**Hand-over after the customer visit: mapping drone**

The customer makes survey equipment and sells it from a catalogue to small survey offices, farms and colleges. They want a fixed-wing mapping drone that takes off and lands vertically, because their users' fields have no runway. They plan 3,000 a year.

**What it must do**
- Span 1,100 mm, the class they list it in. Take-off mass under 2 kg.
- Carry 170 g of payload. The camera is fixed: 26 MP, body 58 x 50 x 24 mm, lens 44 mm across and 21.5 mm long, 130 g, 5 V and 5 W, with its sockets in the back.
- Fly 40 minutes on a charge, surveying at about 15 m/s.
- Run on 15.2 V, rated 275 W in hover, to suit their chargers.
- Keep a total thrust of 1.5 times its weight on a nearly empty battery.
- Stand unheld on a 20-degree slope, and survive a 3 g landing on one corner.
- Hold its satellite fix from take-off to landing.

**How people use it**
- It travels in a car. Taken down, no piece may be longer than 550 mm, and one person puts it together without tools.
- The battery is fitted and plugged in with the drives dead.
- The survey is read out without tools.
- Users replace a broken landing leg or a motor themselves, without soldering.
- Dry weather, dust and long grass. No rain rating is asked for.

**Cost and factory**
- Build cost: 650 US dollars, without the camera.
- They are model-aircraft moulders. Their assemblers solder at the bench, never inside an airframe.
- Their tool room builds moulds that open straight. Moving cores are bought in, so each has to earn its place.

The designer's answer:

**Loads behind the brief**

1. **Design loads.** I take 1.7 kg, or 16.7 N. Three g on one foot is 50 N, and I use 55 N. A skid puts 23 N sideways on each of two feet. Each motor mount gets 25 N, three times its 8.4 N full thrust.

**Getting from hover to cruise**

2. **It stands on its tail.** Four lifting rotors plus a pusher would need a fifth motor, controller and propeller, about 80 g, and the lifting four would idle in cruise. Tilting rotors need joints and servos. A tail-sitter uses the same four motors throughout and has no servos, which serves the cost. The price is a wing that stands upright in the wind.

3. **The rotors do all the steering.** Their seats stand 464 mm apart along the span and 308 mm across the wing, which leaves about 70 mm between 232 mm propellers. Propeller reaction alone gives weak control about the nose axis, 0.06 N m per motor in hover. So each motor leans 8 degrees outboard and 5 toward the wing. At 4.2 N of thrust its side force adds 4.2 x (0.232 x 0.086 + 0.154 x 0.139) = 0.17 N m in the same sense.

4. **Motors are bought 2212 outrunners, 920 rpm/V.** Hover needs 0.06 N m against 0.08 continuous and 0.12 peak. Two 3 x 8 x 4 bearings carry each shaft, with no gearing. The controllers are limited to 11 A and 8,700 rpm, because the full pack voltage would drive a motor past its 165 W.

**A wing that fits in a car**

5. **The wing parts at 232 mm each side.** Split in the middle, each half would be 550 mm before any spar stub, and the cut would run through the battery. With two cuts, the longest piece is a panel of 318 mm with 150 mm of spar: 468 mm.

6. **Area.** Chords of 206 mm on the centre line, 166 at the seam and 111 at the tip give about 0.175 m². At 15 m/s the lift coefficient is 16.7 / (138 x 0.175) = 0.69, which suits a reflexed section without a tailplane.

7. **Skin in moulded bead foam.** Laid-up composite shells take hours of hand work each. At 3,000 a year and 650 dollars, moulded EPP wins. Foam can't carry point loads, so carbon tubes and ribs are bonded in.

8. **Spars.** Tubes of 10 x 8 and 8 x 4 mm cross the body, and the panels' tubes of 7.9 and 3.9 mm slide into them. The rear tube's ends are ground to 6 mm, because the joint ribs have no room for more under the arms' roots. The foam over it thins to 2.7 mm, and is bonded to it. In a 3 g pull-up a panel lifts 12.7 N at 149 mm, or 1.9 N m. On the 7.9 x 6 tube's 32 mm³ that is 59 MPa, low for carbon.

**Legs that come off with their wires**

9. **Motor, strut and leg are one arm.** Bonded arms would make a broken leg scrap the airframe. Here the arm's root slides under the lip of a rib in the body, and its plug mates as it goes. The panel then closes the other side and a sprung catch holds it. Rubber buffers stop rattle. The plug floats at least 0.3 mm each way, so any arm of the same hand fits.

10. **Arm shells are glass-filled nylon, in two halves.** The hollow strut is about 57 x 17 mm with 1 mm walls and carries the motor lead. A 55 N landing bends it by 7.4 N m on roughly 1,100 mm³, some 7 MPa. A skid bends it sideways and twists it, so seven of the ten screws clamp the seams, with tapered spigots that take the shear. The motor's seat has an open slot, so its lead is laid in with the plug on.

**Battery, balance and energy**

11. **The pack sits in the nose.** At 480 g it sets the balance. From 278 to 413 mm above the floor, it puts the centre of gravity at an estimated 247 mm, 5 mm ahead of the neutral point. It goes in nose first and drops in front of a plywood bulkhead.

12. **Energy.** 15.2 V x 5.5 Ah is 84 Wh, of which I use 67. Two minutes of hover at 275 W take 9. The other 58 Wh allow 91 W for 38 minutes. With 10 W for electronics and half the rest reaching the air, drag may be 2.7 N, a lift-to-drag ratio of about 6.

**Seeing ground and sky**

13. **The camera looks through the belly from a moulded cradle.** The autopilot rides on its back on rubber dampers, 4 mm off centre, so the camera's sockets stay open under a magnetic cover.

14. **The satellite receiver is tilted 45 degrees under the nose cap.** It then sees the sky both standing and cruising. The compass is in the tail, away from the power leads.

**Power, leads and air**

15. **A latching button in the belly switches the drives, through transistors on the power board.** The pack is plugged in with it off. The main connector is rated 60 A against 4 x 11 = 44 A at the controllers' limits.

16. **No lead is soldered inside the airframe.** Controllers go in through belly windows behind stick-on grilles. Two 4 mm hoses join the pitot fin and static port to the airspeed sensor. Air enters under the nose and leaves behind the camera and through the grilles.

**How the pieces are made**
- Bead-moulded foam: two body halves, two panels, hatch. Inside pockets mostly draft 1.5 degrees, or 4 where they break through a wall.
- Injection-moulded ASA: avionics cover, hatch frame, nose parts, tail shells, pitot fin, cradle, lens surround. The nose cap's latch windows earn moving cores.
- Injection-moulded PA6-GF30: joint and root ribs, catches, arm shells. The outer shells' motor holes are drilled.
- Laser-cut plywood: battery tray, bulkhead, keel ribs.
- Die-cut sheet: buffers, groove strips, camera pad, grilles. The feet are pressed rubber.
- Circuit boards on FR4: power board and autopilot.
- Bought: motors, propellers, controllers, pack, tubes, sensors, connectors, fasteners.

**Order of assembly**
1. Solder all leads to their plugs at the bench.
2. Join spars, keel ribs and joint ribs into a frame, with the arm sockets in place.
3. Fit button, standoffs, bulkhead, radio, airspeed sensor and strap to the tray. Bond cradle, tray, frame, nose ring and tail into the belly half. Lay the leads, then bond on the top half and the hatch frame.
4. Fit power board, controllers, autopilot, camera and nose cap.
5. Build arms and panels separately.
6. Slide on arms, then panels. Screw on propellers by hand, fit the pack, close hatch and cover.

**Service**
- To change an arm, press the catch through the belly and draw off the panel.
- To change a motor, open the arm's ten screws, then the motor's four.
- The hatch has captive quarter-turn studs that click in by hand. Each has a wing 10 mm long, which fingers turn to open it. The wings stand up to 7 mm proud, and lie along the flight when locked.

**Check against the brief**
- Span 1,100 mm: met.
- Longest piece 550 mm: met, 468 mm.
- Mass under 2 kg: to be tested. The design figure is 1.7 kg, and the pieces add up to nearer 1.8.
- Payload 170 g: to be tested in flight, with the thrust. The 130 g camera and its mount come to about that.
- 15.2 V: met. 275 W in hover: to be tested, and at risk. I reckon it for 1.7 kg; at 1.8 it becomes 275 x (1.8 / 1.7)^1.5 = 300 W, a miss. Some 100 g must come out of the pieces first.
- 40 minutes at 15 m/s: to be tested. It hangs on that lift-to-drag ratio.
- Thrust 1.5 times the weight on a low pack: to be tested. I expect about 1.8.
- 20-degree slope: met, atan(161 / 247) = 33 degrees. A broadside wind near 10 m/s can still topple it on the level, and one of 10 x √(67 / 161) = 6 m/s down that slope. The user must stand it edge-on to the wind. The autopilot must be set to land it so, which isn't in the model yet: it has to find the wind from the lean that holds the aircraft in place, and turn it before it descends. On the ground it stops all four rotors at a lean of 27 degrees, which is past the slope and short of falling. In the air that stop must stay off, because cruise itself is a lean of about 90 degrees and a false stop would drop the aircraft. How well it finds the wind, how surely it tells ground from air and how fast the rotors run down have to be tested.
- 3 g on one corner: to be tested. The foot twists the centre section by 55 x 0.161 = 8.9 N m. Carried by the spars alone, that is 148 N on each. A 6 x 4 rear tube of 17 mm³ would see 148 x 160 / 17 = 1,400 MPa between keel rib and joint rib. The 8 x 4 tube has 47 mm³ and sees 148 x 160 / 47 = 500 MPa without the foam's help. Its ground ends start at the joint rib, which is bonded to both spars and clamps them: there they see up to 148 x 80 / 17 = 700 MPa. How much of that the foam takes must be worked out before release. If it is too little, the joint rib needs room for a thicker end. In a skid the foot may move about 22 mm.
- Satellite fix: to be tested.
- Assembly without tools: met. Arms, panels and propellers go on by hand. Slotted studs would take a screwdriver each time the hatch is opened for the battery, so these have wings. Turning a stud spreads its two leaves by 0.35 mm each, at about 3 N/mm. With the friction of its spring that asks some 5 N mm, or 5 / 10 = 0.5 N at each end of the wing.
- Battery fitted with the drives dead: to be tested on the power board, with the button off.
- Survey read-out without tools: met. The cover lifts off its magnets, and the middle of the camera's USB-C socket lies 24.5 - 18 = 6.5 mm outside the autopilot's edge.
- Leg and motor changes without soldering: met. There are two hands of arm to stock.
- Dust and grass: to be tested. The motors are open.
- 650 dollars: not costed. The parts list has to be priced before the moulds are ordered. Moulded foam and the absence of servos serve it.
- Balance is a thin margin, 3% of the mean chord. The rear spar weighs 14 g more than a 6 x 4 tube, which costs 14 x 92 / 1,700 = 0.8 mm of it. Heavier foam would shrink it further, so each build is balanced before flight.

design.py (build123d, millimetres) builds the pieces and their assembly, and ends with product, the parts list, where each made piece names the folder of its shop programs. Its other words: bodies: what moves as one, the first standing still; joins: how the copies of a body hold; joints: a tree, each at 0 in the pose drawn; cables: drawn only; order: each copy with the way it comes from, and how far; show: about six seconds of the product at work; yearly: how many are made in a year; spec: the ratings, loads, sizes and flows of such a product; drives: what moves each axis; tools: tool points with their payload; balances: it walks, flies, swims or balances. Part 1 of 3:

FILE: design.py
"""Quad-rotor tail-sitter mapping drone. It stands on its legs, nose up (+z), with its top face toward -y."""
import math
from bisect import bisect
from collections import defaultdict
from functools import cache
from itertools import accumulate

from build123d import *


TOP, BELLY = -1, 1  # the two faces, as ways along y
INNER, OUTER = -1, 1  # the two sides of a wing seam, as ways along x on the right wing
RIGHT, LEFT = 1, -1
CW, CCW = 1, -1  # a rotor's hand, seen from the nose
FOAM_DRAFT, SEAM_DRAFT, DRAFT = 1.5, 1, 0.75
SHUT_DRAFT = 4  # of a room that breaks through a wall, where the mould's halves shut on each other
CORNER_R, PLAN_R, ROOT_R = 0.6, 1, 0.3  # inside corners of the mouldings: along a floor, along the pull, and at the root of a web
WALL, ARM_WALL, COVER_WALL, FOAM_WALL = 1.2, 1, 1, 5.2
PLAY = 0.15  # between mouldings that slide together
GLUE = 0.1
PAST = 0.3  # lofts run so far past a parting, and are trimmed to it

# Wing
SPAN, SEAM = 1100, 232
SEAM_LEAD, SEAM_TRAIL = 275, 109  # heights of the edges at the seam
LEAD_SWEEP, TRAIL_SWEEP = 10.7, 1
THICKNESS, TIP_THICKNESS, CAMBER, REFLEX_AT = 0.11, 0.1, 0.06, 0.7  # four-digit section on a reflexed mean line
TRAIL_EDGE, TIP_EDGE = 6, 3  # each half of the centre section keeps 3 of foam
TIP_LEAD_R, TIP_TRAIL_R, TIP_ROUND = 14, 5, 10

# Body: z, half width, height over the chord plane, fullness; the rows over 440 only close the loft
BODY = {
    TOP: [(60, 34, 2, 4), (72, 40, 3, 5), (100, 50, 7.5, 6), (130, 52, 13, 7), (170, 53, 19.5, 7), (210, 58, 26, 5.2), (240, 66, 32, 3.6), (275, 76, 37, 2.6),
          (305, 79, 39, 2.2), (370, 67, 36, 2.1), (405, 59.5, 32, 2), (437, 52.5, 26.5, 2), (460, 43, 20, 2), (475, 30, 14, 2), (484, 1, 9, 2)],
    BELLY: [(60, 30, 14, 4), (72, 34, 17, 4), (100, 43, 22, 4), (130, 56, 34, 5), (152, 64, 37.5, 6), (214, 70, 37.5, 6), (240, 75, 34.5, 5), (275, 79, 30.5, 4.6),
            (305, 79, 30, 4.4), (370, 67, 30, 4), (405, 59.5, 30, 3.2), (437, 52.5, 26.5, 2), (460, 43, 20, 2), (475, 30, 14, 2), (484, 1, 9, 2)],
}
BLEND = 0.5  # fillet between body and wing, as a share of the body's height squared
TAIL_Z, TAIL_ROOT, TAIL_END = 72, 82, 22  # the tail's point: its height, and its half widths at the wing and at the end
NOSE_Z, NOSE_ARCH = 439, 220  # the foam ends in an arch: its crown and radius

# Spars: carbon tube 10 x 8 and 8 x 4, which take the panels' tubes 7.9 x 6 and 3.9 x 2.5
SPAR_Z, SPAR_D, SPAR_BORE = 216, 10, 8
REAR_Z, REAR_D, REAR_BORE, REAR_END = 156, 8, 4, (6, 30)  # its ends are ground to this diameter, over this length
SPAR_PLAY, PANEL_BORE, PIN_BORE, JIG_PLAY = 0.1, 6, 2.5, 0.3  # rear spar and pin are bonded on a jig, which sets their pitch
PANEL_SPAR_IN, PANEL_SPAR_OUT, PIN_IN, PIN_OUT = 150, 180, 40, 290  # lengths inboard and outboard of the seam: the pin runs on to carry the tip
STRIP_T, STRIP_GRIP, STRIP_R = 3, 0.2, 1  # foam strips shut the panels' grooves, and are so much wider than these
SPAR_STRIP, PIN_STRIP = (SPAR_BORE, PANEL_SPAR_OUT, 7.7, 5.9), (REAR_BORE, PIN_OUT, 6.1, 4.8)  # groove, its end, height of the strip's face at the root and there

# Hatch: half outlines as (x, z)
HATCH, HATCH_R, HATCH_Y, HATCH_GAP = [(56, 227.5), (38, 377)], 13, -17, 0.3
HATCH_STUDS = [(44, 235.5, 4.5), (28.5, 368, 11)]  # x, z, height of the frame's boss
FRAME_T, FRAME_WINDOW = 1.2, [(39, 232.5), (39, 266), (24, 356), (24, 380)]  # open toward the nose, where the pack slides under the foam
FRAME_FROM = HATCH[0][1] + 0.6  # it stops short of the foam, which leaves room for the stub of its gate
FRAME_SLOTS, FRAME_SLOT, FRAME_SLOT_LEAN = [(42, 289), (35.5, 333)], (38, 5.5), 8
HATCH_OPENING = [(45.5, 229.5), (45.5, 245), (25, 371.5)]
# Captive quarter-turn studs: pushed, they click in; a quarter turn brings their flats to the receptacles' leaves, and they spring out far enough to lift the hatch by
CUP_D, CUP_H, CUP_WALL, QUARTER_HEAD = 7, 5, 0.6, 4.8
QUARTER_WING = (2.5, 10, 0.8, 7)  # for the fingers: thickness, length, and heights of its underside and its top over the cup
QUARTER_D, QUARTER_NECK, QUARTER_NECK_L, QUARTER_CATCH, QUARTER_L, QUARTER_COLLAR, QUARTER_LIFT = 2.5, 1.7, 4.5, 7.5, 9, 0.5, 2
RECEPTACLE_D, RECEPTACLE_L, RECEPTACLE_BOSS, BOSS_ROOF, LEAF_T = 4.2, 2, 6.6, 1, 0.15  # each is pressed in from below, against its boss's roof
BOSS_D, INSERT_D, INSERT_L, M3_HOLE = 7.5, 4, 4, 3.3

# Avionics cover
COVER_W, COVER_FROM, COVER_TO, COVER_R_FRONT, COVER_R_BACK, COVER_PROUD = 122, 130, 211, 18, 22, 0.2
NOTCH_W, NOTCH_FROM, NOTCH_Y = 21, 118, -9.5
COVER_OPENING = [(43, 146), (43, 207)]
MAGNETS, MAGNET_Y, MAGNET_D, MAGNET_H, MAGNET_BOSS = [(52, 201), (28, 138)], -8, 6, 2, 8.4

# Rooms in the foam, from the chord plane: half outline, depth
TOP_BAY = ([(44.5, 200), (44.5, 224), (57.5, 224), (57.5, 290), (50, 368), (40, 400), (30, 421)], 11.5)
PACK_THROAT, PACK_ROOF = ([(25.5, 359), (25.5, 391)], 22), ([(24, 405), (24, 420)], 17)  # over the pack's nose
BATTERY_BAY = ([(50, 225.5), (50, 300), (46, 367), (33, 414.5)], 22)
STRAP_RELIEF = ([(28, 286), (28, 314)], 24)
BRIDGE_POCKET, FLOOR_POCKET, TRAY_POCKET = ([(34, 202), (34, 223)], 17.5), ([(36, 215), (36, 224)], 30), ([(13, 232), (13, 258)], 26.5)  # for lightness
NOSE_BAY = ([(30, 400), (30, 421)], 15)
AVIONICS_BAY = ([(40, 138), (43.3, 146), (43.3, 229)], 25.5)  # its sides are bonded to the keel ribs
LEAD_WAY = ([(60, 164), (61, 206)], 10)
ESC_BAY = [(40, 163), (152, 163), (176, 171.5), (205, 171.5), (205, 184.5), (176, 184.5), (152, 207), (59.5, 207), (58.5, 193), (40, 193)]
ESC_DEPTH = {TOP: 3, BELLY: 3.5}
HOLLOWS = {TOP: [[(62, 227), (196, 227), (196, 268), (62, 286)], [(53, 291), (70, 291), (56, 378), (43, 378)], [(14, 108), (38, 108), (42, 126), (14, 126)]],
           BELLY: [[(44, 230.5), (68, 230.5), (70, 300), (44, 300)], [(42, 305), (69, 305), (47.5, 410), (31, 410)], [(8, 94), (31, 94), (49, 133), (8, 133)],
                   [(78, 227), (196, 227), (196, 250), (78, 250)]]}  # on each side, down to the foam's wall
HATCH_HOLLOW, NOSE_HOLLOW = [(37, 234), (33, 358)], [(52, 383), (45, 414)]
INLET, OUTLET = (29, 388, 12, 18, 3), (21, 143.5, 24, 7, 3)  # x, z, width, height, radius of the air holes in the belly
CUP_ROOM, NUT_ROOM = (14, 3.9), (9, 27)  # size and depth, round the arm sockets' solder cups and the nuts under the tray
GATE_ROOM = (8, 3, 3.5)  # length, width and depth, round the stubs of the gates of the joint ribs and the nose ring
COAX_WAY, AERIAL_Z, AERIAL_FROM, AERIAL_L, AERIAL_D = (5, 9), 256, 75, 100, 4

# Nose cap and its ring
CAP_SKIRT = [(429, 109, 57), (459, 96, 45)]  # z, width, height: it carries on the body's taper
CAP_TIP, CAP_SHOULDER, CAP_R_SPAN, CAP_R_DEPTH = 455, 3, 82, 34
RING_W, RING_H, RING_FROM, RING_TO = 80, 36, 418.5, 431
RING_GATE_X = 14  # on the belly's side
TAB_W, TAB_T, TAB_FROM, TAB_HOLE, BARB = 26, 1.4, 421.5, (8, 424.3, 428.3), 0.6
BARB_RAMP = 35  # of the barb's holding face: the cap pulls off with about 12 N
RAMP_W, RAMP_Y, RAMP_ANGLE, RING_HOLE_X, RING_HOLE_D = 26, -7, 45, 25, 18
GNSS = (25, 25, 8)

# Pitot fin
FIN_Z, FIN_TILT, FIN_BASE, FIN_BASE_T = 405.5, 8, (17.5, 34), 2
FIN_ROOT, FIN_TIP, FIN_H, FIN_SHIFT = (9, 21), (7, 16), 11, -3
FIN_BORE, FIN_PITCH, PITOT_D, PORT_H = 3, 7, 1.5, 6.5
HOSE_D, HOSE_BORE, NIPPLE_D, NIPPLE_L = 4, 2.4, 3.2, 6  # 3/32 inch silicone hose on 1/8 inch barbs
ELBOW_D, ELBOW_STEM, ELBOW_DROP = 4.5, (2.85, 4), 7.5  # under the fin
STATIC_AT, STATIC_D, STATIC_FLANGE, STATIC_L = (34, 325), 4, (9, 0.6), 9  # the static port lies on the belly's level run

# Tail fitting
TAIL_W, TAIL_BOTTOM, TAIL_R, TAIL_SCREW_X, TAIL_SCREW_Z = 45, 35, 21, 17, 51
TAIL_NECK_W, TAIL_NECK_TO, TAIL_PARTING, TAIL_DEPTH = 28, 88, 5, {TOP: 4.9, BELLY: 7}
TAIL_SINK, TAIL_AERIAL, TAIL_AERIAL_Z, TAIL_NOTCH = 2.8, (22, 14, 1), 60, (4.4, 3)
COMPASS, COMPASS_Z, KERB_T, KERB_H = (10, 8, 2.5), 43, 1, 1.5  # 120 from the nearest power lead and 235 from the pack; two kerbs square it up

# Saddle round each arm's root
SADDLE_Z, SADDLE_L, SADDLE_W, SADDLE_RIM = 195.5, 127, 60, 8
SADDLE_PROUD, LIP, TONGUE, RIB_WALL = 0.8, 1.6, 2, 1.5
TONGUE_FROM, TONGUE_LAP, WEBS = 163, 4.5, (165.5, 240)
PLUG_Z, PLUG_W, PLUG_T, PLUG_Y, PLUG_PITCH = 178, 13, 5, 2.7, 3.5  # three-pole plug of the MR30 kind
PLUG_FACE, PLUG_L, PLUG_NOSE, PIN_D = -19, 12, 6, 2
# The socket is fixed by its lugs in the rib's wall. The plug floats by more than the arm's play and both mouldings' scatter, and its pointed pins find their bores from 1.3 off
LUG_T, LUG_H, LUG_FROM, PLUG_FLOAT, PIN_POINT, BORE_MOUTH = 2, 1.3, -16, 0.35, 0.7, 0.6
CHEEK_T, PLUG_STOP_T, PLUG_STOP_ROOT, LEAD_NOTCH = 1.8, 1.4, 7, 10
# The catch's two ears lie in its own plane, so that a pull draws them in. They catch by 1.8 and clear by 0.8, at a push of 5 to 8 N
CATCH_Z, CATCH_W, CATCH_T, CATCH_PAD = 197.5, 10, 3.2, 24
EAR_W, EAR_T, EAR_L, EAR_RAMP, EAR_TIP = 15, 2, 2.5, 6, 0.5
CATCH_HEAD, CATCH_GUIDE, CATCH_BITE, CATCH_TRAVEL, CATCH_PLAY = (3, 19), 19, 1.8, 2.6, 0.3
KEEPER, KEEPER_T, KEEPER_LEAD_IN = (11, 25), 3, 0.9  # the joint rib's wall is thicker round the catch's window
FINGER, FINGER_IN, CATCH_ROOM = (22, 20), 15, {TOP: 6, BELLY: 3}  # the finger's hole, from the rib to its middle, and the room for the leaf
# Rubber buffers between two arms' floors press each tongue against its lip with about 40 N: z, thickness, x of the back, rise over the floor
FRONT_BUFFER, REAR_BUFFER = (WEBS[1] - 4.9, 4, 26.5, 1.35), (WEBS[0] + 0.9, 3, 28.4, 1)
BUFFER_FLAT, BUFFER_L, BUFFER_LEAD_IN, BUFFER_R = 4, 10, 1.2, 0.5

# Arm. Leg rows: z, length across the wing, width, fullness; the outer edge is straight
POD_Y, POD_D, SEAT_Z, SEAT_T = 154, 34, 227, 3
CANT_OUT, CANT_IN = 8, 5
LEG_EDGE = POD_Y + POD_D / 2
FOOT_H, FOOT_L, FOOT_W = 5, 20, 16
FOOT_STEM, FOOT_HEAD, FOOT_HEAD_T = (6, 10), (9, 13), 2
LEG = [(FOOT_H, FOOT_L, FOOT_W, 2.8), (80, 24, 16.5, 2.8), (152, 28, 17.5, 2.8), (165, 29.5, 19.5, 2.6), (180, 31.5, 27.5, 2.2), (194, 33.5, 32.5, 2), (206, POD_D, POD_D, 2), (236, POD_D, POD_D, 2)]
POD_WALL = 1.4  # under the motor
LEG_WALL = [(FOOT_H, ARM_WALL), (198, ARM_WALL), (212, POD_WALL), (236, POD_WALL)]
# Strut rows: rise over the saddle, half thickness, lower edge, upper edge, lengths of the lower and the upper round
ROOT_W, ROOT_L = SADDLE_W - 2 * SADDLE_RIM - 2 * PLAY, SADDLE_L - 2 * SADDLE_RIM - 2 * PLAY
STRUT = [(0, ROOT_W / 2, SADDLE_Z - ROOT_L / 2, SADDLE_Z + ROOT_L / 2, ROOT_W / 2, ROOT_W / 2), (2.5, 17, 147, 245, 22, 21), (7, 12.5, 155, 236, 26, 19), (14, 9.7, 161, 227, 32, 17),
         (24, 8.6, 164, 223, 38, 16), (70, 8.3, 164.5, 221.5, 38, 16), (108, 8.3, 164.5, 220.5, 38, 16), (120, 9, 164, 221, 40, 15), (128, 10, 160, 222, 45, 14),
         (133, 10.5, 153, 222, 53, 14), (139, 10.5, 148, 222, 58, 14)]
STRUT_ROOM = [(-1, 19.2, 145, 248.5, 20, 20), (1, 15.6, 148.2, 244.2, 21, 20), (6, 11.4, 156, 235, 25, 18), (13.5, 8.7, 162.1, 225.8, 31, 15.8), (24, 7.6, 165.3, 221.4, 36.7, 14.4),
              (70, 7.3, 165.8, 220.3, 36.7, 14.8), (108, 7.3, 165.8, 219.5, 36.7, 15), (121, 8, 165.3, 220, 38.7, 14), (129.5, 8.9, 161.3, 220.6, 43.7, 13),
              (135, 9.1, 155.3, 220.6, 50.7, 13), (141, 9.1, 152.3, 220.6, 53.7, 13)]
STRUT_BASE, STRUT_FLAT = 12, 24  # the strut's sections have flattened out at this rise
POD_SCREW, FOOT_SCREW = (-POD_Y - 8, 216.5), (-LEG_EDGE + 10, 15)  # y, z
ROOT_SCREW, ROOT_LUG, ROOT_FLOOR, ROOT_WINDOW = (-5, 231), 7, 1.3, (207, 26, 32)
POD_WEB, POD_WEB_T = 18, 1.2  # webs from the pod screw's bosses
NECK_BEAD = (-122, 217.8, 35, 2)  # along the seam where the strut meets the pod
POD_SPLIT, SCREW_GRIP = 4, 1.8  # where the pod's two bosses meet, and the floor under a screw's head
STRUT_RIBS, RIB_T, RIB_GAP = (-42, -96), 0.8, 2.5
# Screws from the outer side clamp both seams of the strut, the knee and the leg. Each boss seats in the other by a tapered spigot, which takes the shear
STRUT_SCREW_IN, KNEE_SCREW, LEG_SCREWS = (10, 6.5), (-138, 172), (85, 148)  # from the lower and the upper edge; y, z; heights
SPIGOT_D, SPIGOT_L, SPIGOT_TAPER, SPIGOT_PLAY, HEAD_BOSS, SEAM_SCREW_L = 4.8, 1.5, 5, 0.04, 6.8, 6.5
STRUT_GUSSET, LEG_GUSSET, GUSSET_DEPTH, GUSSET_T = (11, 45), (5.5, 22), 14, {INNER: 1.1, OUTER: 0.8}  # along the seam, through each boss: lengths at the parting and at that depth
TAPPING_D, TAPPING_HEAD, TAPPING_PILOT, TAPPING_HOLE, TAPPING_SINK = 2.2, 4.2, 1.8, 2.4, 4.6  # ST2.2

# Motor 2212: M3 holes in pairs 16 and 19 apart; propeller seat 8, thread M6
MOTOR_D, MOTOR_H, MOTOR_BASE, MOTOR_HOLES = 27.8, 24, 3.5, [(8, 0), (-8, 0), (0, 9.5), (0, -9.5)]
SHAFT_D, BEARING_D, BEARING_W, BEARINGS, TUBE_D = 3, 8, 4, (1.5, 15.5), 10
STATOR_D, STATOR_H, STATOR_FROM, TEETH, POLES = 22, 12, 6.5, 12, 14
HUB_BORE, HUB_SEAT_H, STUD_D, STUD_L = 8, 7, 6, 7
LEAD_R, LEAD_HOLE, LEAD_FLARE, CLIP_HOLE, MOTOR_SCREW_HOLE = 10.3, 6, 3, 6.5, 3.2

# Propeller rows: radius, chord, twist, thickness, height over the hub's seat
BLADE = [(5, 10, 14, 4.2, 6), (12, 11, 22, 3.6, 7), (21, 20, 32, 2.8, 8.5), (31, 27, 32, 2.4, 9.5), (50, 25, 23, 2, 9), (80, 18.5, 15, 1.6, 7.5), (104, 12.5, 11, 1.2, 7),
         (112, 9, 10, 1.1, 6.5), (116, 4, 10, 1, 6.5)]
BLADE_EDGE, BLADE_AXIS = 0.7, 0.45
HUB_D, HUB_H, HUB_RIB, HUB_RIB_X = 16, 12.5, 10.5, 2.5
HUB_PLAY, HUB_BOSS_H = 0.12, 3
BUSH_D, BUSH_L, BUSH_FLANGE_D, BUSH_FLANGE_T, BUSH_CHAMFER, BUSH_SINK = 9, 8, 11, 1, 0.5, 0.2
SPINNER_NECK_D, SPINNER_NECK_H, SPINNER_D, SPINNER_WAIST, SPINNER_H = 15, 4.5, 17, 7.5, 18.5
SPINNER_DRILL, SPINNER_DRILLED = 13, 13
ROTORS = [("top right", RIGHT, TOP, -3), ("belly left", LEFT, BELLY, -8), ("top left", LEFT, TOP, 6), ("belly right", RIGHT, BELLY, -35)]  # with the blades' angle

# Battery and its tray. The pack lies in the nose, which puts the centre of gravity at z = 247, 3% of the mean chord ahead of the neutral point at z = 242
BATTERY, BATTERY_FROM, BATTERY_TILT, PLY = (44, 36, 135), 278, 8, 1.5  # it goes in nose first, tilted, and drops in front of the bulkhead
TRAY_Y, STRAP_Z, STRAP_W, STRAP_T = BATTERY_BAY[1] - PLY, 300, 20, 1
LOOP_Z, LOOP_L, LOOP_H, LOOP_W, LOOP_T = 333, 32, 8, 15, 0.5  # the pack is lifted by it, and slides back on the bulkhead's edge, clear of the power board
TRAY = [(49, 226.5), (49, 300), (45, 366), (18, 366), (18, 412)]
TRAY_WINDOWS = [(0, 250, 28, 36), (0, 322, 34, 72), (0, 386, 22, 40), (35, 296, 14, 28)]  # x, z, width, height
BULKHEAD_T, BULKHEAD_TAB, BULKHEAD_TAB_X, TAB_PLAY = 3, 14, 22, 0.3
BULKHEAD, BULKHEAD_HOLES = [(44, 3), (44, TRAY_Y)], [(10, 12, 9), (32, 12, 9)]  # half outline; x, y, diameter
# Two keel ribs tie both spars to tray, bulkhead and belly, and take the arms' twist; (y, z)
KEEL_X, KEEL_T, KEEL_TAB, KEEL_TAB_Z = 39.5, 3, 20, 250
KEEL = [(-9, 148), (-11, 205), (-11, 228), (3, BATTERY_FROM - BULKHEAD_T), (TRAY_Y, BATTERY_FROM - BULKHEAD_T), (TRAY_Y, 225), (AVIONICS_BAY[1] - GLUE, 225), (AVIONICS_BAY[1] - GLUE, 148)]
KEEL_WINDOWS = [(2.5, 185, 12, 30), (8, 244, 12, 24)]  # y, z, height, length
RADIO, RADIO_AT = (20, 8, 40), (-37, 306)
AIRSPEED, AIRSPEED_AT, AIRSPEED_PITCH = (20, 10, 18), (33.5, 355), 7
ESC, ESC_X, ESC_Z = (32, 6, 16), 100, {TOP: 174, BELLY: 196}
ESC_WINDOW = (115, sum(ESC_Z.values()) / 2, 66, 41, 5)  # the controllers go in through it, with the motor leads plugged on
GRILLE, GRILLE_T, GRILLE_R, GRILLE_SLOT, GRILLE_SLOT_R, GRILLE_PITCH, GRILLE_SLOTS = (76, 51), 0.5, 4, (3.5, 34), 1.5, 7, 9

# Power button, 16 mm, in the tray; it is pushed through a well in the belly
BUTTON_AT, BUTTON_WELL, BUTTON_HOLE = (-34, 340), 24, 16.2
BUTTON_BARREL, BUTTON_HEAD, BUTTON_KEY, BUTTON_BLOCK, BUTTON_NUT = (16, 15), (18, 2), (12, 2.8), (14, 26), (18, 3)  # diameter and length
BUTTON_RAISE, BUTTON_TRAVEL, BUTTON_LATCHED, BUTTON_RING, BUTTON_TAB, BUTTON_TAB_PITCH = 0.3, 2.5, 1.5, 14.4, (0.5, 2.8, 7), 4

# Camera, its cradle and the autopilot on it
STACK_X, STACK_Z, STACK_PITCH = -4, 184, 30.5  # 30.5 mm board pattern, M3; set aside, which leaves the camera's sockets open from above
CAMERA, LENS_D, LENS_L = (58, 50, 24), 44, 21.5
CAMERA_PORT_X, CAMERA_PORT_DEPTH = 24.5, 4  # in its back
CAMERA_PORTS = {"usb": (-16, 3.2, 8.9), "trigger": (7, 4.3, 5.8), "supply": (16, 4.3, 7)}  # z from its middle, width, length: USB-C for its memory, two JST GH
CRADLE_Y, CRADLE_TOP, CRADLE_PLAY, FLANGE, FLANGE_T, FLANGE_R = 8, 36.5, 0.4, (86, 64), WALL, 8
CRADLE_SCREWS, CRADLE_BOSS_H = (75, 44), 4.4
CRADLE_WINDOWS, CRADLE_WINDOW_Y = [(27.5, 0, 15, 46), (-30, 0, 10, 28), (-2, 27.5, 30, 8), (-2, -27.5, 30, 8)], 22  # x, z from its middle, width, height: for the camera's plugs and its cooling air
PAD, PAD_T, PAD_WINDOW, PAD_R = (38, 46), 5, (20, 22), 3
HOOD_D, HOOD_H, APERTURE, GLASS_D, GLASS_T = 51, 26, 30, 36, 1.5
PCB, STACK_Y, DAMPER_D, DAMPER_H, DAMPER_STUD, PCB_HOLE = 1.6, 2.5, 7, 8, 5, 3.2
PILOT_BOARD, PILOT_HOLES, BOARD_R = (44, -34, 21), (STACK_PITCH, STACK_PITCH), 3  # width, and the ends from the pattern's middle
PILOT_Y = STACK_Y - DAMPER_H

# Power board, behind the pack: all its plugs face the hatch
POWER_BOARD, POWER_HOLES, POWER_Z = (74, -20.5, 20.5), (40, 33), 254
STANDOFF_AF, STANDOFF_H, STANDOFF_STUD, NUT_H = 5.5, 5, 6, 2.4
POWER_Y = TRAY_Y - STANDOFF_H
XT60, XT60_AT, XT60_PITCH, XT60_HOLE, XT60_L, XT60_NOSE = (15.8, 8.2), (0, -15), 7.2, 4.5, 16, 7.5  # XT60 pair
XT30, XT30_PITCH, XT30_HOLE, XT30_BASE, XT30_NOSE, XT30_L = (10.2, 5.2), 5, 1.8, 4.5, 5.5, 10  # XT30 pairs
XT30_X, XT30_Y, PIN_L, PIN_PLAY = 30, {TOP: -8, BELLY: 12}, 3.5, 0.2
# JST GH sockets: the middle of each mouth, and the way that it faces
UP, GH_SIDE, GH_UP = (0, 0), 2, 7.3  # a top-entry socket; heights at which leads leave the plugs
POWER_PLUGS = {"pilot": (30.1, -16, UP), "camera": (30, 2, UP), "button": (-30, 2, UP)}
PILOT_PLUGS = {"gnss": (-5.2, 17.3, UP), "airspeed": (6, 17.3, UP), "radio": (-22, 5.5, (-1, 0)), "motors left": (-22, -5.5, (-1, 0)), "camera": (22, 5.5, (1, 0)),
               "motors right": (22, -5.5, (1, 0)), "power": (22, -25.8, (1, 0)), "compass": (-22, -26.5, (-1, 0)), "usb": (-9.5, -23.5, UP)}


# ---------------------------------------------------------------- sketches and drafted prisms

def tan(degrees):
    return math.tan(math.radians(degrees))


def between(rows, at, places=None):
    """The row at that place, on curves that pass through the given rows and never overshoot them."""
    places = places or [r[0] for r in rows]
    at = min(max(at, places[0]), places[-1])
    k = min(bisect(places, at), len(rows) - 1) - 1
    rate = lambda i: [(v - u) / (places[i + 1] - places[i]) for u, v in zip(rows[i], rows[i + 1])]
    slope = lambda i: [2 * p * q / (p + q) if p * q > 0 else 0 for p, q in zip(rate(max(i - 1, 0)), rate(min(i, len(rows) - 2)))]
    h = places[k + 1] - places[k]
    t = (at - places[k]) / h
    return [(1 + 2 * t) * (1 - t) ** 2 * a + t * (1 - t) ** 2 * h * p + t * t * (3 - 2 * t) * b + t * t * (t - 1) * h * q
            for a, b, p, q in zip(rows[k], rows[k + 1], slope(k), slope(k + 1))]


def even(rows, count, sizes=3):
    """So many rows at even steps: a loft through uneven sections bulges."""
    places = [0, *accumulate(math.hypot(b[0] - a[0], max(abs(v - u) for u, v in zip(a[1:1 + sizes], b[1:]))) for a, b in zip(rows, rows[1:]))]
    return [between(rows, places[-1] * k / (count - 1), places) for k in range(count)]


def curve(points, ways=None):
    return Edge.make_spline([Vector(p) for p in points], ways and [Vector(w) for w in ways], parameters=list(range(len(points))), scale=False)


def closed(edge, *corners):
    """A wire of that edge, and straight lines through the corners back to its start."""
    stops = [edge @ 1, *map(Vector, corners), edge @ 0]
    return Wire([edge, *(Edge.make_line(a, b) for a, b in zip(stops, stops[1:]))])


def band(a, b):
    """A wire of two edges that run side by side, joined at their ends."""
    return Wire([a, Edge.make_line(a @ 1, b @ 1), b, Edge.make_line(b @ 0, a @ 0)])


def sewn(*runs):
    """One solid from lofts that follow each other, each a list of sections."""
    faces = [face for run in runs for face in Shell.make_loft(run, ruled=len(run) == 2).faces()]
    return Solid(Shell([*faces, Face(runs[0][0]), Face(runs[-1][-1])])).fix()


def both(points):
    """These points and their mirror images about x = 0, in order round an outline."""
    return [*points, *((-x, *rest) for x, *rest in reversed(points))]


def outline(points, r, grow=0):
    with BuildSketch() as sketch:
        Polygon(*points, align=None)
        if grow:
            offset(amount=grow, kind=Kind.INTERSECTION)
        fillet(sketch.vertices(), r + grow)
    return sketch.sketch


def patch(x, z, width, height, r):
    with BuildSketch() as sketch:
        with Locations((x, z)):
            RectangleRounded(width, height, r) if r else Rectangle(width, height)
    return sketch.sketch


def discs(points, d):
    with BuildSketch() as sketch:
        with Locations(*(tuple(p[:2]) for p in points)):
            Circle(d / 2)
    return sketch.sketch


def oval(x, z, width, height):
    with BuildSketch() as sketch:
        with Locations((x, z)):
            SlotOverall(max(width, height), min(width, height), rotation=90 * (height > width))
    return sketch.sketch


def drawn(sketch, start, end, draft=0):
    """The sketch at z = start, drawn to z = end. It narrows by draft, or widens if that is negative."""
    depth = abs(end - start)
    with BuildPart() as solid:
        with BuildSketch(Plane.XY.offset((start if draft >= 0 else -end) * (1 if end > start else -1))):
            add(sketch)
            if draft < 0:
                offset(amount=depth * tan(-draft), kind=Kind.INTERSECTION)
        extrude(amount=depth, taper=abs(draft))
    return solid.part.fix() if (end > start) == (draft >= 0) else solid.part.fix().mirror(Plane.XY)


def prism(sketch, start, end, draft=0):
    """The same along y, for a sketch in (x, z)."""
    return Plane.XZ * drawn(sketch, -start, -end, draft)


def post(sketch, start, end, draft=0):
    """The same along x, for a sketch in (y, z)."""
    return Plane.YZ * drawn(sketch, start, end, draft)


def rod(at, d, start, end, draft=0):
    """A round post along x at (y, z)."""
    return post(discs([at], d), start, end, draft)


def hollow_edges(part):
    """The sharp inside corners of a solid."""
    def hollow(edge, first, second):
        at = edge @ 0.5
        a, b = first.normal_at(at), second.normal_at(at)
        return a.get_angle(b) > 50 and part.is_inside(at + (a - b) * 0.02)
    faces = defaultdict(list)
    for face in part.faces():
        for edge in face.edges():
            faces[edge].append(face)
    return ShapeList(edge for edge, pair in faces.items() if len(pair) == 2 and hollow(edge, *pair))


def grid(width, height, z=0):
    return [(a * width / 2, z + b * height / 2) for a in (1, -1) for b in (1, -1)]


def on_top(x, y, z, side=TOP):
    """A place whose z axis looks toward that face."""
    return Pos(x, y, z) * Rot(-90 * side, 0, 0)


# ---------------------------------------------------------------- the skin

def lead(x):
    return SEAM_LEAD - (abs(x) - SEAM) * tan(LEAD_SWEEP)


def trail(x):
    return SEAM_TRAIL - (abs(x) - SEAM) * tan(TRAIL_SWEEP)


def aerofoil(share, chord, side, thickness=THICKNESS, edge=TRAIL_EDGE):
    """Height of the top or the belly over the chord plane, at that share of the chord."""
    half = 5 * thickness * (0.2969 * share ** 0.5 - 0.126 * share - 0.3516 * share ** 2 + 0.2843 * share ** 3 - 0.1036 * share ** 4)  # NACA
    return chord * (half - side * CAMBER * share * (1 - share) * (1 - share / REFLEX_AT)) + share ** 2 * edge / 2


def smooth_max(a, b, reach):
    return max(a, b) + max(reach - abs(a - b), 0) ** 3 / (6 * reach ** 2)


def tail(x):
    """Height of the centre section's trailing edge."""
    flank = TAIL_Z + (abs(x) - TAIL_END) * (trail(TAIL_ROOT) - TAIL_Z) / (TAIL_ROOT - TAIL_END)
    return -smooth_max(-smooth_max(flank, TAIL_Z, 4), -trail(x), 8)


def height_squared(x, z, side):
    """Of wing and body blended; it is negative ahead of the leading edge."""
    _, half, high, full = between(BODY[side], z)
    chord, back = lead(x) - trail(x), lead(x) - z
    wing = aerofoil(min(back / (lead(x) - tail(x)), 1), chord, side) ** 2 if back > 0 else back * chord * (5 * THICKNESS * 0.2969) ** 2 - back ** 2
    return smooth_max(wing, high ** 2 * (1 - (abs(x) / half) ** full), BLEND * high ** 2)


def surface(x, z, side=TOP):
    return height_squared(x, z, side) ** 0.5


@cache
def front(x, side):
    """Height of the centre section's leading edge."""
    low, high = lead(x) - 1, BODY[side][-1][0]
    for _ in range(30):
        mid = (low + high) / 2
        low, high = (mid, high) if height_squared(x, mid, side) > 0 else (low, mid)
    return low


SHARES = [1 - math.cos(math.pi / 2 * k / 30) for k in range(31)]  # places along a chord, close together at its nose


def body_points(x, side):
    place = lambda edge, s: lead(x) - s * (lead(x) - tail(x)) + (edge - lead(x)) * (1 - s) ** 2.5
    return [Vector(x, side * (surface(x, place(front(x, side), s), side) if s else -PAST), place(front(x, TOP), s)) for s in SHARES]


def body_section(x, side):
    points = body_points(x, side)
    rise = points[1].Y - points[0].Y
    foot = (x, points[0].Y, tail(x) - abs(points[-1].Y) * tan(2 * FOAM_DRAFT))
    return closed(curve(points, [(0, rise, -abs(rise) * tan(2 * FOAM_DRAFT)), points[-1] - points[-2]]), foot)


@cache
def body_skin(side):
    """One half of the centre section, lofted past both seams through evenly spaced sections."""
    places = range(SEAM + 32)
    fine = [body_points(x, side) for x in places]
    run = [0, *accumulate(sum((p - q).length for p, q in zip(a, b)) for a, b in zip(fine, fine[1:]))]
    stations = [between([(x,) for x in places], run[-1] * k / 42, run)[0] for k in range(43)]
    skin = Solid.make_loft([body_section(x, side) for x in [*(-x for x in stations[:0:-1]), *stations]])
    return skin & prism(patch(0, SPAR_Z, 2 * SEAM + 20, SPAN, 0), -side * PAST / 2, side * 60)


@cache
def cover_skin(depth, margin=5):
    """All that lies deeper than depth under the top's surface, round the avionics cover."""
    reach, heights = COVER_W / 2 + margin, [COVER_FROM - margin + (COVER_TO - COVER_FROM + 2 * margin) * k / 8 for k in range(9)]
    def section(x):
        sink = lambda z: depth * math.hypot(1, (surface(x + 2, z) - surface(x - 2, z)) / 4) if depth > 0 else depth
        return closed(curve([(x, sink(z) - surface(x, z), z) for z in heights]), (x, 1, heights[-1]), (x, 1, heights[0]))
    return Solid.make_loft([section(reach * (k / 24 - 1)) for k in range(49)])


def panel_section(x):
    """x from the seam; the tip's corners and edge are rounded."""
    left = SPAN / 2 - SEAM - x
    fall = lambda r: r - math.sqrt(r * r - (r - left) ** 2) if left < r else 0
    nose, end, slim = lead(SEAM + x) - fall(TIP_LEAD_R), trail(SEAM + x) + fall(TIP_TRAIL_R), 1 - fall(TIP_ROUND) / TIP_ROUND
    edges, (thickness, edge) = [], (tip + (root - tip) * (left / (SPAN / 2 - SEAM)) ** 4 for root, tip in ((THICKNESS, TIP_THICKNESS), (TRAIL_EDGE, TIP_EDGE)))
    for side in (TOP, BELLY):
        heights = [slim * aerofoil(s, nose - end, side, thickness, edge) + (1 - slim) * edge / 2 * s ** 0.2 for s in SHARES[::2]]
        points = [Vector(x, side * h, nose - s * (nose - end)) for h, s in zip(heights, SHARES[::2])]
        edges.append(curve(points, [(0, points[1].Y, -heights[1] * tan(2 * FOAM_DRAFT)), points[-1] - points[-2]]))
    return Wire([*edges, Edge.make_line(edges[0] @ 1, edges[1] @ 1)])


@cache
def panel_skin():
    tip = [SPAN / 2 - SEAM - TIP_LEAD_R * (1 - math.sin(math.radians(a))) for a in (*range(0, 81, 10), 88)]
    outer = [panel_section(x) for x in tip]
    return sewn([*(panel_section((tip[0] + 2) * k / 6 - 2) for k in range(6)), outer[0]], outer)


def saddle_height(z):
    return aerofoil((SEAM_LEAD - z) / (SEAM_LEAD - SEAM_TRAIL), SEAM_LEAD - SEAM_TRAIL, TOP) + SADDLE_PROUD


@cache
def saddle(way, depth, lean):
    """All between the saddle's two faces, sunk by depth, on one side of the seam; lean -1 thins it away from the seam, 1 thickens it."""
    heights = [SADDLE_Z + (SADDLE_L / 2 + 3) * (k / 5 - 1) for k in range(11)]
    edge = lambda x, side: curve([(x, side * max(saddle_height(z) - depth + lean * way * x * tan(DRAFT), 0.5), z) for z in heights])
    return Solid.make_loft([band(edge(x, TOP), edge(x, BELLY)) for x in (-way, way * (SADDLE_W / 2 + 4))], ruled=True)


def half_round(half, low, high, low_round, high_round, full, past, place, count):
    """Half an oval, from low to high and half wide, with draft where it meets the parting, which it passes by past. place turns (across, along) into a point."""
    lean = half * tan(2)
    quarter = [(math.sin(t) ** (2 / full), math.cos(t) ** (2 / full)) for t in (k * math.pi / 200 for k in range(100))] + [(1, 0)]
    fine = [Vector((half + past) * s - past, low + low_round - (low_round - lean * (s - past / half)) * c) for s, c in quarter]
    fine += [Vector((half + past) * s - past, high - high_round + (high_round - lean * (s - past / half)) * c) for s, c in quarter[::-1]]
    run = [0, *accumulate((b - a).length for a, b in zip(fine, fine[1:]))]
    spots = [(bisect(run, s := run[-1] * k / count) - 1, s) for k in range(1, count)]
    flat = [fine[0], *(fine[i] + (fine[i + 1] - fine[i]) * ((s - run[i]) / (run[i + 1] - run[i])) for i, s in spots), fine[-1]]
    ways = [(Vector(place(p.X + 0.1 * way, p.Y + 0.1 * tan(2))) - Vector(place(p.X, p.Y))) * (10 * run[-1] / count) for p, way in ((flat[0], 1), (flat[-1], -1))]
    return closed(curve([place(p.X, p.Y) for p in flat], ways))


@cache
def leg(way, room=False):
    """Pod and leg on one side of the arm's parting, or the room in them."""
    rows, sections = even(LEG, 36, 2), []
    rows[0][0] += room * ARM_WALL
    for before, (z, length, width, full), after in zip([rows[0], *rows], rows, [*rows[1:], rows[-1]]):
        wall = room * between(LEG_WALL, z)[1]
        side, half = wall * math.hypot(1, (after[2] - before[2]) / (after[0] - before[0]) / 2), length / 2 - wall
        place = lambda a, b: (way * a, b, z + a * tan(DRAFT))
        sections.append(half_round(width / 2 - side, wall - LEG_EDGE, length - wall - LEG_EDGE, half - 0.01, half - 0.01, full, PAST + room * ARM_WALL / 3, place, 12))
    return Solid.make_loft(sections)


@cache
def strut(way, room=False):
    """The strut and its flared root on one side of the arm's parting, or the room in them."""
    def section(rise, half, low, high, low_round, high_round, base=False):
        flat = min(max(rise / STRUT_FLAT, 0), 1)
        flat = flat * flat * (3 - 2 * flat)
        depth = lambda z: 0.2 if base else rise + flat * STRUT_BASE + (1 - flat) * saddle_height(z)
        return half_round(half, low, high, low_round, high_round, 2, PAST * (2 if room else 0.7), lambda a, b: (way * a, -depth(b), b), 20)
    rows = even(STRUT_ROOM if room else STRUT, 36)
    sections = [section(*row) for row in rows]
    return sewn([section(*rows[0], base=True), sections[0]], sections)


def blade_line(r, chord, twist, thick, height, side):
    """Points from a blade's leading to its trailing edge: on its upper face (1), its lower (-1) or between them (0)."""
    points = []
    for share in (0, 0.06, 0.2, 0.4, 0.6, 0.8, 1):
        along, full = (BLADE_AXIS - share) * chord, 2.6 * share ** 0.5 * (1 - share)
        rise = along * math.sin(math.radians(twist)) + 0.16 * chord * share * (1 - share) + side * (BLADE_EDGE + (thick - BLADE_EDGE) * full) / 2
        points.append(Vector(r, along * math.cos(math.radians(twist)), height + rise))
    return points


@cache
def blade():
    return Solid.make_loft([band(*(Edge.make_spline(blade_line(*row, side), parameters=[0, 0.08, 0.22, 0.41, 0.6, 0.8, 1]) for side in (1, -1))) for row in even(BLADE, 26, 1)])


# ---------------------------------------------------------------- foam

def hatch_outline(grow=0):
    return outline(both(HATCH), HATCH_R, grow)


def cover_outline(grow=0):
    with BuildSketch() as sketch:
        with Locations((0, (COVER_FROM + COVER_TO) / 2)):
            Rectangle(COVER_W + 2 * grow, COVER_TO - COVER_FROM + 2 * grow)
        fillet(sketch.vertices().group_by(Axis.Y)[-1], COVER_R_FRONT + grow)
        fillet(sketch.vertices().group_by(Axis.Y)[0], COVER_R_BACK + grow)
    return sketch.sketch


def arch(grow, start=-60, end=60, draft=0):
    """What lies behind the nose's arch."""
    return prism(discs([(0, NOSE_Z - NOSE_ARCH)], 2 * (NOSE_ARCH + grow)), start, end, draft)


def seam_cut(side, way, x=0):
    """Takes away all on that way from the seam at x, and the notch for the rib."""
    start = -side * 2 * PAST if x else 0
    return (prism(patch(x + way * (20 - GLUE), SADDLE_Z, 40, 2 * SADDLE_L, 0), start, side * 20, -SEAM_DRAFT)
            + prism(oval(x, SADDLE_Z, SADDLE_W + 2 * GLUE, SADDLE_L + 2 * GLUE), start, side * 20, -SEAM_DRAFT))


FIN_PLACE = Pos(0, -surface(0, FIN_Z) + FIN_BASE_T - 0.2, FIN_Z) * Rot(90 - FIN_TILT, 0, 0)
FIN_BORES = [FIN_SHIFT + way * FIN_PITCH / 2 for way in (1, -1)]  # the first leads from the pitot hole, the second cores the fin out
HOSE_Z = FIN_Z + FIN_SHIFT - 1
FINGER_X = SEAM - SADDLE_W / 2 - FINGER_IN
STANDOFFS = grid(*POWER_HOLES, POWER_Z)


def fin_seat():
    """Its upper wall leans with the fin, but its lower one doesn't, so that it draws along y."""
    with BuildPart() as seat:
        for z, grow in ((0, 2 * GLUE), (6, 2 * GLUE + 12 * tan(FOAM_DRAFT + FIN_TILT / 2))):
            with BuildSketch(Plane.XY.offset(z)):
                with Locations((0, -z * tan(FIN_TILT) / 2)):
                    Ellipse((FIN_BASE[0] + grow) / 2, (FIN_BASE[1] + grow) / 2)
        loft()
    return seat.part


def vent(x, z, width, height, r):
    """An air hole through the belly."""
    with BuildPart() as hole:
        for y in (2, 50):
            grow = (y - 2) * tan(FOAM_DRAFT)
            with BuildSketch(Plane.XZ.offset(-y)):
                add(patch(x, z, width + 2 * grow, height + 2 * grow, r + grow))
        loft()
    return hole.part


def body_outside(side):
    """A half of the centre section with all that is formed from its outside."""
    out = side * 50
    with BuildPart() as body:
        add(body_skin(side))
        nose = prism(patch(0, NOSE_Z + 10, 160, 80, 0), -side, out) - arch(0, -2 * side, side * 60, DRAFT)
        add([nose, seam_cut(side, RIGHT, SEAM), seam_cut(side, LEFT, -SEAM)], mode=Mode.SUBTRACT)
        if side == TOP:
            add(prism(cover_outline(HATCH_GAP), -2, out, -SEAM_DRAFT) - cover_skin(COVER_WALL + GLUE - COVER_PROUD), mode=Mode.SUBTRACT)
            add([prism(hatch_outline(HATCH_GAP / 2), HATCH_Y + FRAME_T + 2 * GLUE, out, -SEAM_DRAFT),
                 prism(outline(both(HATCH_OPENING), 3), 1, HATCH_Y, -FOAM_DRAFT),
                 prism(outline(both(COVER_OPENING), 3), 1, out, -SEAM_DRAFT),
                 prism(patch(0, NOTCH_FROM + 8, NOTCH_W, 16, 2), NOTCH_Y, out, -4 * FOAM_DRAFT),
                 prism(discs(both(MAGNETS), MAGNET_BOSS + 1), MAGNET_Y, out, -FOAM_DRAFT),
                 prism(discs(both(MAGNETS), MAGNET_D + GLUE), MAGNET_Y + MAGNET_H, MAGNET_Y - 1),
                 prism(oval(0, HOSE_Z, 8, 15), 1, out, -SEAM_DRAFT),
                 FIN_PLACE * fin_seat()], mode=Mode.SUBTRACT)
        else:
            tub = [size + 2 * (CRADLE_PLAY + WALL + GLUE) for size in CAMERA[:2]]
            add([prism(patch(0, STACK_Z, *tub, 4.5), CRADLE_Y, out, -DRAFT),
                 prism(patch(0, STACK_Z, *tub, 4.5), CRADLE_TOP - FLANGE_T - 2, CRADLE_TOP - FLANGE_T, -30),  # clears the fillet under the cradle's flange
                 prism(patch(0, STACK_Z, FLANGE[0] + 0.6, FLANGE[1] + 0.6, FLANGE_R), CRADLE_TOP - FLANGE_T - GLUE, out, -4 * FOAM_DRAFT),
                 *(vent(way * x, *rest) for x, *rest in (INLET, OUTLET, ESC_WINDOW) for way in (RIGHT, LEFT)),
                 *(prism(oval(x, z, *FINGER), 1, out, -4 * FOAM_DRAFT) for x, z in both([(FINGER_X, CATCH_Z)])),
                 prism(discs([BUTTON_AT], BUTTON_WELL), TRAY_Y - 2, out, -4 * FOAM_DRAFT),
                 prism(discs([STATIC_AT], STATIC_D), TRAY_Y, out, -SEAM_DRAFT)], mode=Mode.SUBTRACT)
            for x, z in grid(*CRADLE_SCREWS, STACK_Z):
                add(prism(patch(x - math.copysign(3, x), z, BOSS_D + 7.4, BOSS_D + 1.4, 4), CRADLE_TOP - FLANGE_T - CRADLE_BOSS_H - 1, CRADLE_TOP - FLANGE_T, -FOAM_DRAFT), mode=Mode.SUBTRACT)
    return body.part

def hollow(side, corners, r, start):
    """A four-cornered pocket from start down to a wall under the skin."""
    a, b, c, d = (Vector(x, 0, z) for x, z in corners)
    steps = [k / 5 - 0.1 for k in range(7)]
    places = [[(a + (b - a) * u) * (1 - v) + (d + (c - d) * u) * v for u in steps] for v in steps]
    depth = lambda p: surface(math.hypot(p.X, FOAM_WALL / 2) + FOAM_WALL / 3, p.Z, side) - FOAM_WALL
    floor = Face.make_surface_from_array_of_points([[p + Vector(0, side * depth(p), 0) for p in row] for row in places], tol=0.3)
    return prism(outline(corners, r), start, side * 40, FOAM_DRAFT) & Solid.extrude(floor, (0, -side * 50, 0))


def body_rooms(side):
    """Bays, channels and grooves of a half, formed from the chord plane."""
    room = lambda sketch, depth: prism(sketch, 0, side * depth, FOAM_DRAFT)
    open_room = lambda sketch, depth: prism(sketch, 0, side * depth, SHUT_DRAFT)
    half = open_room(patch(0, SPAR_Z, 2 * SEAM - SADDLE_W + 8, 2 * (NOSE_Z + 3 - SPAR_Z), 0), RING_H)  # ends just past the saddles' notches and the nose's arch
    bays = [PACK_ROOF] if side == TOP else [BATTERY_BAY, FLOOR_POCKET, TRAY_POCKET, STRAP_RELIEF, NOSE_BAY, AVIONICS_BAY, LEAD_WAY]
    rooms = [room(outline(both(points), 3.5), depth) for points, depth in bays]
    rooms += [rod((0, z), d + GLUE, -SEAM, SEAM) & half for z, d in ((SPAR_Z, SPAR_D), (REAR_Z, REAR_D))]
    rooms += [drawn(oval(0, 0, RING_W + 2 * GLUE, RING_H + 2 * GLUE), RING_FROM - 2, NOSE_Z + 5) & room(patch(0, RING_FROM + 20 - 0.6, 2 * RING_W, 40, 0), RING_H) & half]
    for way in (RIGHT, LEFT):
        rooms += [hollow(side, [(way * x, z) for x, z in corners][::way], 3, 0) for corners in HOLLOWS[side]]
        rooms += [open_room(outline([(way * x, z) for x, z in ESC_BAY][::way], 2), ESC_DEPTH[side]),
                  open_room(patch(way * (SEAM - SADDLE_W / 2 - CUP_ROOM[0] / 2 + 2), PLUG_Z, CUP_ROOM[0], PLUG_W - 1, 2), CUP_ROOM[1]),
                  open_room(patch(way * (SEAM - SADDLE_W / 2 - CATCH_PAD / 2), CATCH_Z, CATCH_PAD + 4, EAR_W + 2, 2), CATCH_ROOM[side]),
                  open_room(patch(way * SEAM, SADDLE_Z + SADDLE_L / 2, *GATE_ROOM[:2], 1), GATE_ROOM[2])]
    if side == TOP:
        rooms += [hollow(TOP, both(NOSE_HOLLOW), 3, 0), *(open_room(outline(both(points), 3.5), depth) for points, depth in (TOP_BAY, BRIDGE_POCKET, PACK_THROAT))]
    else:
        rooms += [*(room(discs([at], NUT_ROOM[0]), NUT_ROOM[1]) for at in STANDOFFS),
                  room(patch(RING_GATE_X, RING_FROM + 0.5, *GATE_ROOM[:2], 1), RING_H / 2 + WALL),
                  room(patch(0, (TAIL_NECK_TO + AVIONICS_BAY[0][0][1]) / 2, COAX_WAY[0], 60, 1), COAX_WAY[1]),
                  open_room(patch(0, TAIL_NECK_TO - 10 + 0.8, TAIL_NECK_W + 1.6, 20, 2.5), TAIL_PARTING + TAIL_DEPTH[BELLY] + GLUE),
                  room(patch(-(AERIAL_FROM + AERIAL_L + 41) / 2, AERIAL_Z, AERIAL_FROM + AERIAL_L - 39, AERIAL_D + 0.3, 1), AERIAL_D + GLUE)]
    return rooms


def body_half(side):
    with BuildPart() as body:
        add(body_outside(side))
        split(bisect_by=Plane.XZ, keep=Keep.TOP if side == TOP else Keep.BOTTOM)
        add(body_rooms(side), mode=Mode.SUBTRACT)
    return body.part


def make_body_top():
    return body_half(TOP)


def make_body_belly():
    return body_half(BELLY)


def channel(z, d, end):
    """A round-bottomed groove in a panel's belly, from its root to end."""
    with BuildPart() as groove:
        with BuildSketch(Plane.YZ.offset(SADDLE_W / 4)):
            with BuildLine():
                ThreePointArc((0, z - d / 2), (-d / 2, z), (0, z + d / 2))
                Polyline((0, z + d / 2), (15, z + d / 2 + 15 * tan(FOAM_DRAFT)), (15, z - d / 2 - 15 * tan(FOAM_DRAFT)), (0, z - d / 2))
            make_face()
        extrude(amount=end)
        split(bisect_by=Plane((end + 0.5, 0, 0), z_dir=(-1, tan(2 * FOAM_DRAFT), 0)))
    return groove.part


def panel_channels():
    head, width = CATCH_HEAD
    return [channel(SPAR_Z, SPAR_BORE, PANEL_SPAR_OUT), channel(REAR_Z, REAR_BORE, PIN_OUT),
            prism(patch(SADDLE_W / 2, CATCH_Z, 2 * head + 1, width + 1, 1), -CATCH_T / 2 - 2 * GLUE, 15, -FOAM_DRAFT)]


@cache
def make_right_panel():
    with BuildPart() as panel:
        add(panel_skin())
        add(seam_cut(TOP, LEFT) + seam_cut(BELLY, LEFT), mode=Mode.SUBTRACT)
        add(panel_channels(), mode=Mode.SUBTRACT)
    return panel.part


def mirrored(piece, plane=Plane.YZ):
    with BuildPart() as other:
        add(piece)
        mirror(about=plane, mode=Mode.REPLACE)
    return other.part


def make_left_panel():
    return mirrored(make_right_panel())


def strip_size(groove, end, *_):
    return end - SADDLE_W / 2 - 2 * GLUE, groove + STRIP_GRIP


def groove_strip(strip):
    """Bonded over a spar and to both walls of its groove."""
    with BuildPart() as filler:
        with BuildSketch():
            RectangleRounded(*strip_size(*strip), STRIP_R)
        extrude(amount=STRIP_T)
    return filler.part


def make_spar_strip():
    return groove_strip(SPAR_STRIP)


def make_pin_strip():
    return groove_strip(PIN_STRIP)


def make_hatch():
    with BuildPart() as hatch:
        add(prism(hatch_outline(-HATCH_GAP / 2), HATCH_Y, -50, DRAFT))
        add(body_skin(TOP), mode=Mode.INTERSECT)
        add(hollow(TOP, both(HATCH_HOLLOW), 8, HATCH_Y + 1), mode=Mode.SUBTRACT)
        for x, z, height in both(HATCH_STUDS):
            add(prism(discs([(x, z)], CUP_D + GLUE - 2 * height * tan(DRAFT)), HATCH_Y, -50, -DRAFT), mode=Mode.SUBTRACT)
            add(prism(discs([(x, z)], QUARTER_WING[1] + 1), HATCH_Y - height - CUP_H, -50, -FOAM_DRAFT), mode=Mode.SUBTRACT)  # the wing turns in this dish
    return hatch.part


def make_camera_pad():
    with BuildPart() as pad:
        with BuildSketch():
            RectangleRounded(*PAD, PAD_R)
            RectangleRounded(*PAD_WINDOW, PAD_R, mode=Mode.SUBTRACT)
        extrude(amount=PAD_T)
    return pad.part


# ---------------------------------------------------------------- covers and fittings

def make_controller_grille():
    with BuildPart() as grille:
        with BuildSketch():
            RectangleRounded(*GRILLE, GRILLE_R)
            with GridLocations(GRILLE_PITCH, 0, GRILLE_SLOTS, 1):
                RectangleRounded(*GRILLE_SLOT, GRILLE_SLOT_R, mode=Mode.SUBTRACT)
        extrude(amount=GRILLE_T)
    return grille.part


def receptacle_bores():
    seats = [(x, z, HATCH_Y - height) for x, z, height in both(HATCH_STUDS)]
    return [bore for x, z, y in seats for bore in (prism(discs([(x, z)], QUARTER_D + 0.7), y + BOSS_ROOF, y, DRAFT),
                                                   prism(discs([(x, z)], RECEPTACLE_D - 0.06), y + BOSS_ROOF, HATCH_Y + GLUE + FRAME_T, -0.55))]


def make_hatch_frame():
    face = HATCH_Y + GLUE
    with BuildPart() as frame:
        with BuildSketch(Plane.XZ.offset(-face - FRAME_T)):
            add(hatch_outline())
            split(bisect_by=Plane.XZ.offset(-FRAME_FROM), keep=Keep.BOTTOM)
            add(outline(both(FRAME_WINDOW), 4), mode=Mode.SUBTRACT)
            with Locations(*(Pos(way * x, z) * Rot(0, 0, 90 + way * FRAME_SLOT_LEAN) for x, z in FRAME_SLOTS for way in (RIGHT, LEFT))):
                SlotOverall(*FRAME_SLOT, mode=Mode.SUBTRACT)
        extrude(amount=FRAME_T)
        add([prism(discs([(x, z)], RECEPTACLE_BOSS), face, HATCH_Y - height, DRAFT) for x, z, height in both(HATCH_STUDS)])
        add(receptacle_bores(), mode=Mode.SUBTRACT)
    return frame.part


def cover_blank():
    """The cover before its outer face is cut: outline, inner face and the magnets' bosses."""
    with BuildPart() as blank:
        add(prism(cover_outline(), -2, -40))
        add(cover_skin(COVER_WALL - COVER_PROUD), mode=Mode.SUBTRACT)
        for at in both(MAGNETS):
            add(prism(discs([at], MAGNET_BOSS), MAGNET_Y - GLUE, -35, -DRAFT))
            add(prism(discs([at], MAGNET_D + GLUE), MAGNET_Y, MAGNET_Y - GLUE - MAGNET_H), mode=Mode.SUBTRACT)
    return blank.part


def make_avionics_cover():
    with BuildPart() as cover:
        add(cover_blank())
        add(cover_skin(-COVER_PROUD), mode=Mode.INTERSECT)
    return cover.part


@cache
def cap_dome(wall):
    """The cap's outside, or with a wall the room under it."""
    with BuildPart() as dome:
        for z, width, height in CAP_SKIRT:
            with BuildSketch(Plane.XY.offset(z - wall)):
                Ellipse(width / 2 - wall, height / 2 - wall)
        loft()
        with Locations(Pos(0, 0, CAP_TIP - CAP_R_SPAN) * Rot(90, 0, 0) * Rot(0, 0, -90)):
            Torus(CAP_R_SPAN - CAP_R_DEPTH, CAP_R_DEPTH - wall, mode=Mode.INTERSECT)
        if not wall:
            fillet(dome.faces().filter_by(GeomType.TORUS).edges().filter_by(lambda e: e.center().Z < CAP_TIP - 6), CAP_SHOULDER)
    return dome.part


def cap_crown():
    """Reaches into the middle of the cap's wall, where its tabs end."""
    with BuildPart() as crown:
        with Locations(Pos(0, 0, CAP_TIP - CAP_R_SPAN) * Rot(90, 0, 0) * Rot(0, 0, -90)):
            Torus(CAP_R_SPAN - CAP_R_DEPTH, CAP_R_DEPTH - WALL / 2)
    return crown.part


def tab_holes():
    width, low, high = TAB_HOLE
    return [prism(patch(0, (low + high) / 2, width, high - low, 0), side * (RING_H / 2 - WALL - 2.2), side * 70) for side in (TOP, BELLY)]


def make_nose_cap():
    inside = RING_H / 2 - WALL - 0.3  # the tabs' outer faces
    tabs = [patch(0, side * (inside - TAB_T / 2), TAB_W, TAB_T, 0) for side in (TOP, BELLY)]
    tabs += [patch(way * (RING_W / 2 - WALL - 0.7 - TAB_T / 2), 0, TAB_T, 5, 0) for way in (RIGHT, LEFT)]  # guides
    with BuildPart() as cap:
        add(cap_dome(0))
        add(cap_dome(WALL), mode=Mode.SUBTRACT)
        add(arch(0), mode=Mode.SUBTRACT)
        add([drawn(tab, TAB_FROM, CAP_TIP, -0.5) & cap_crown() for tab in tabs])
        fillet(cap.edges(Select.NEW), CORNER_R)
        add(tab_holes(), mode=Mode.SUBTRACT)
    return cap.part


RAMP_PLACE = Pos(0, RAMP_Y, RING_FROM + WALL) * Rot(RAMP_ANGLE, 0, 0)  # its y axis runs up the ramp


def ramp(wall):
    """The receiver's ramp on the ring's floor, or the hollow under it."""
    run = RAMP_W * math.cos(math.radians(RAMP_ANGLE))
    with BuildPart() as wedge:
        add(drawn(patch(0, RAMP_Y + run / 2 - 1, RAMP_W - 2 * wall, run + 2 - 2 * wall, 0), RING_FROM - wall, RING_FROM + RAMP_W, DRAFT))
        split(bisect_by=Plane(RAMP_PLACE).offset(-wall), keep=Keep.BOTTOM)
    return wedge.part


def barb_windows():
    return [drawn(patch(0, side * (RING_H / 2 - WALL - 1), TAB_HOLE[0] + 0.2, 2.2, 0), RING_FROM + WALL + CORNER_R + 0.2, RING_FROM - 1, -2 * DRAFT) for side in (TOP, BELLY)]


def make_nose_ring():
    inside, (width, low, high) = RING_H / 2 - WALL, TAB_HOLE
    with BuildPart() as ring:
        with BuildSketch(Plane.XY.offset(RING_FROM)):
            SlotOverall(RING_W, RING_H)
        extrude(amount=RING_TO - RING_FROM, taper=0.6)
        add(drawn(oval(0, 0, RING_W - 2 * WALL, RING_H - 2 * WALL), RING_FROM + WALL, RING_TO, -DRAFT), mode=Mode.SUBTRACT)
        add(ramp(0))
        add(ramp(WALL), mode=Mode.SUBTRACT)
        fillet(hollow_edges(ring.part), CORNER_R)
        with BuildSketch(Plane.YZ):
            tip, under = inside - 0.3 - BARB, low + PLAY
            Polygon((inside + 0.5, under - 0.8 * tan(BARB_RAMP)), (inside + 0.5, high + 0.4), (tip, low + 1.4), (tip, under + BARB * tan(BARB_RAMP)), align=None)
            mirror(about=Plane.YZ)
        extrude(amount=width / 2 - 0.5, both=True)
        add(barb_windows(), mode=Mode.SUBTRACT)
        add(drawn(discs(both([(RING_HOLE_X, 0)]), RING_HOLE_D), RING_FROM, RING_TO), mode=Mode.SUBTRACT)
    return ring.part
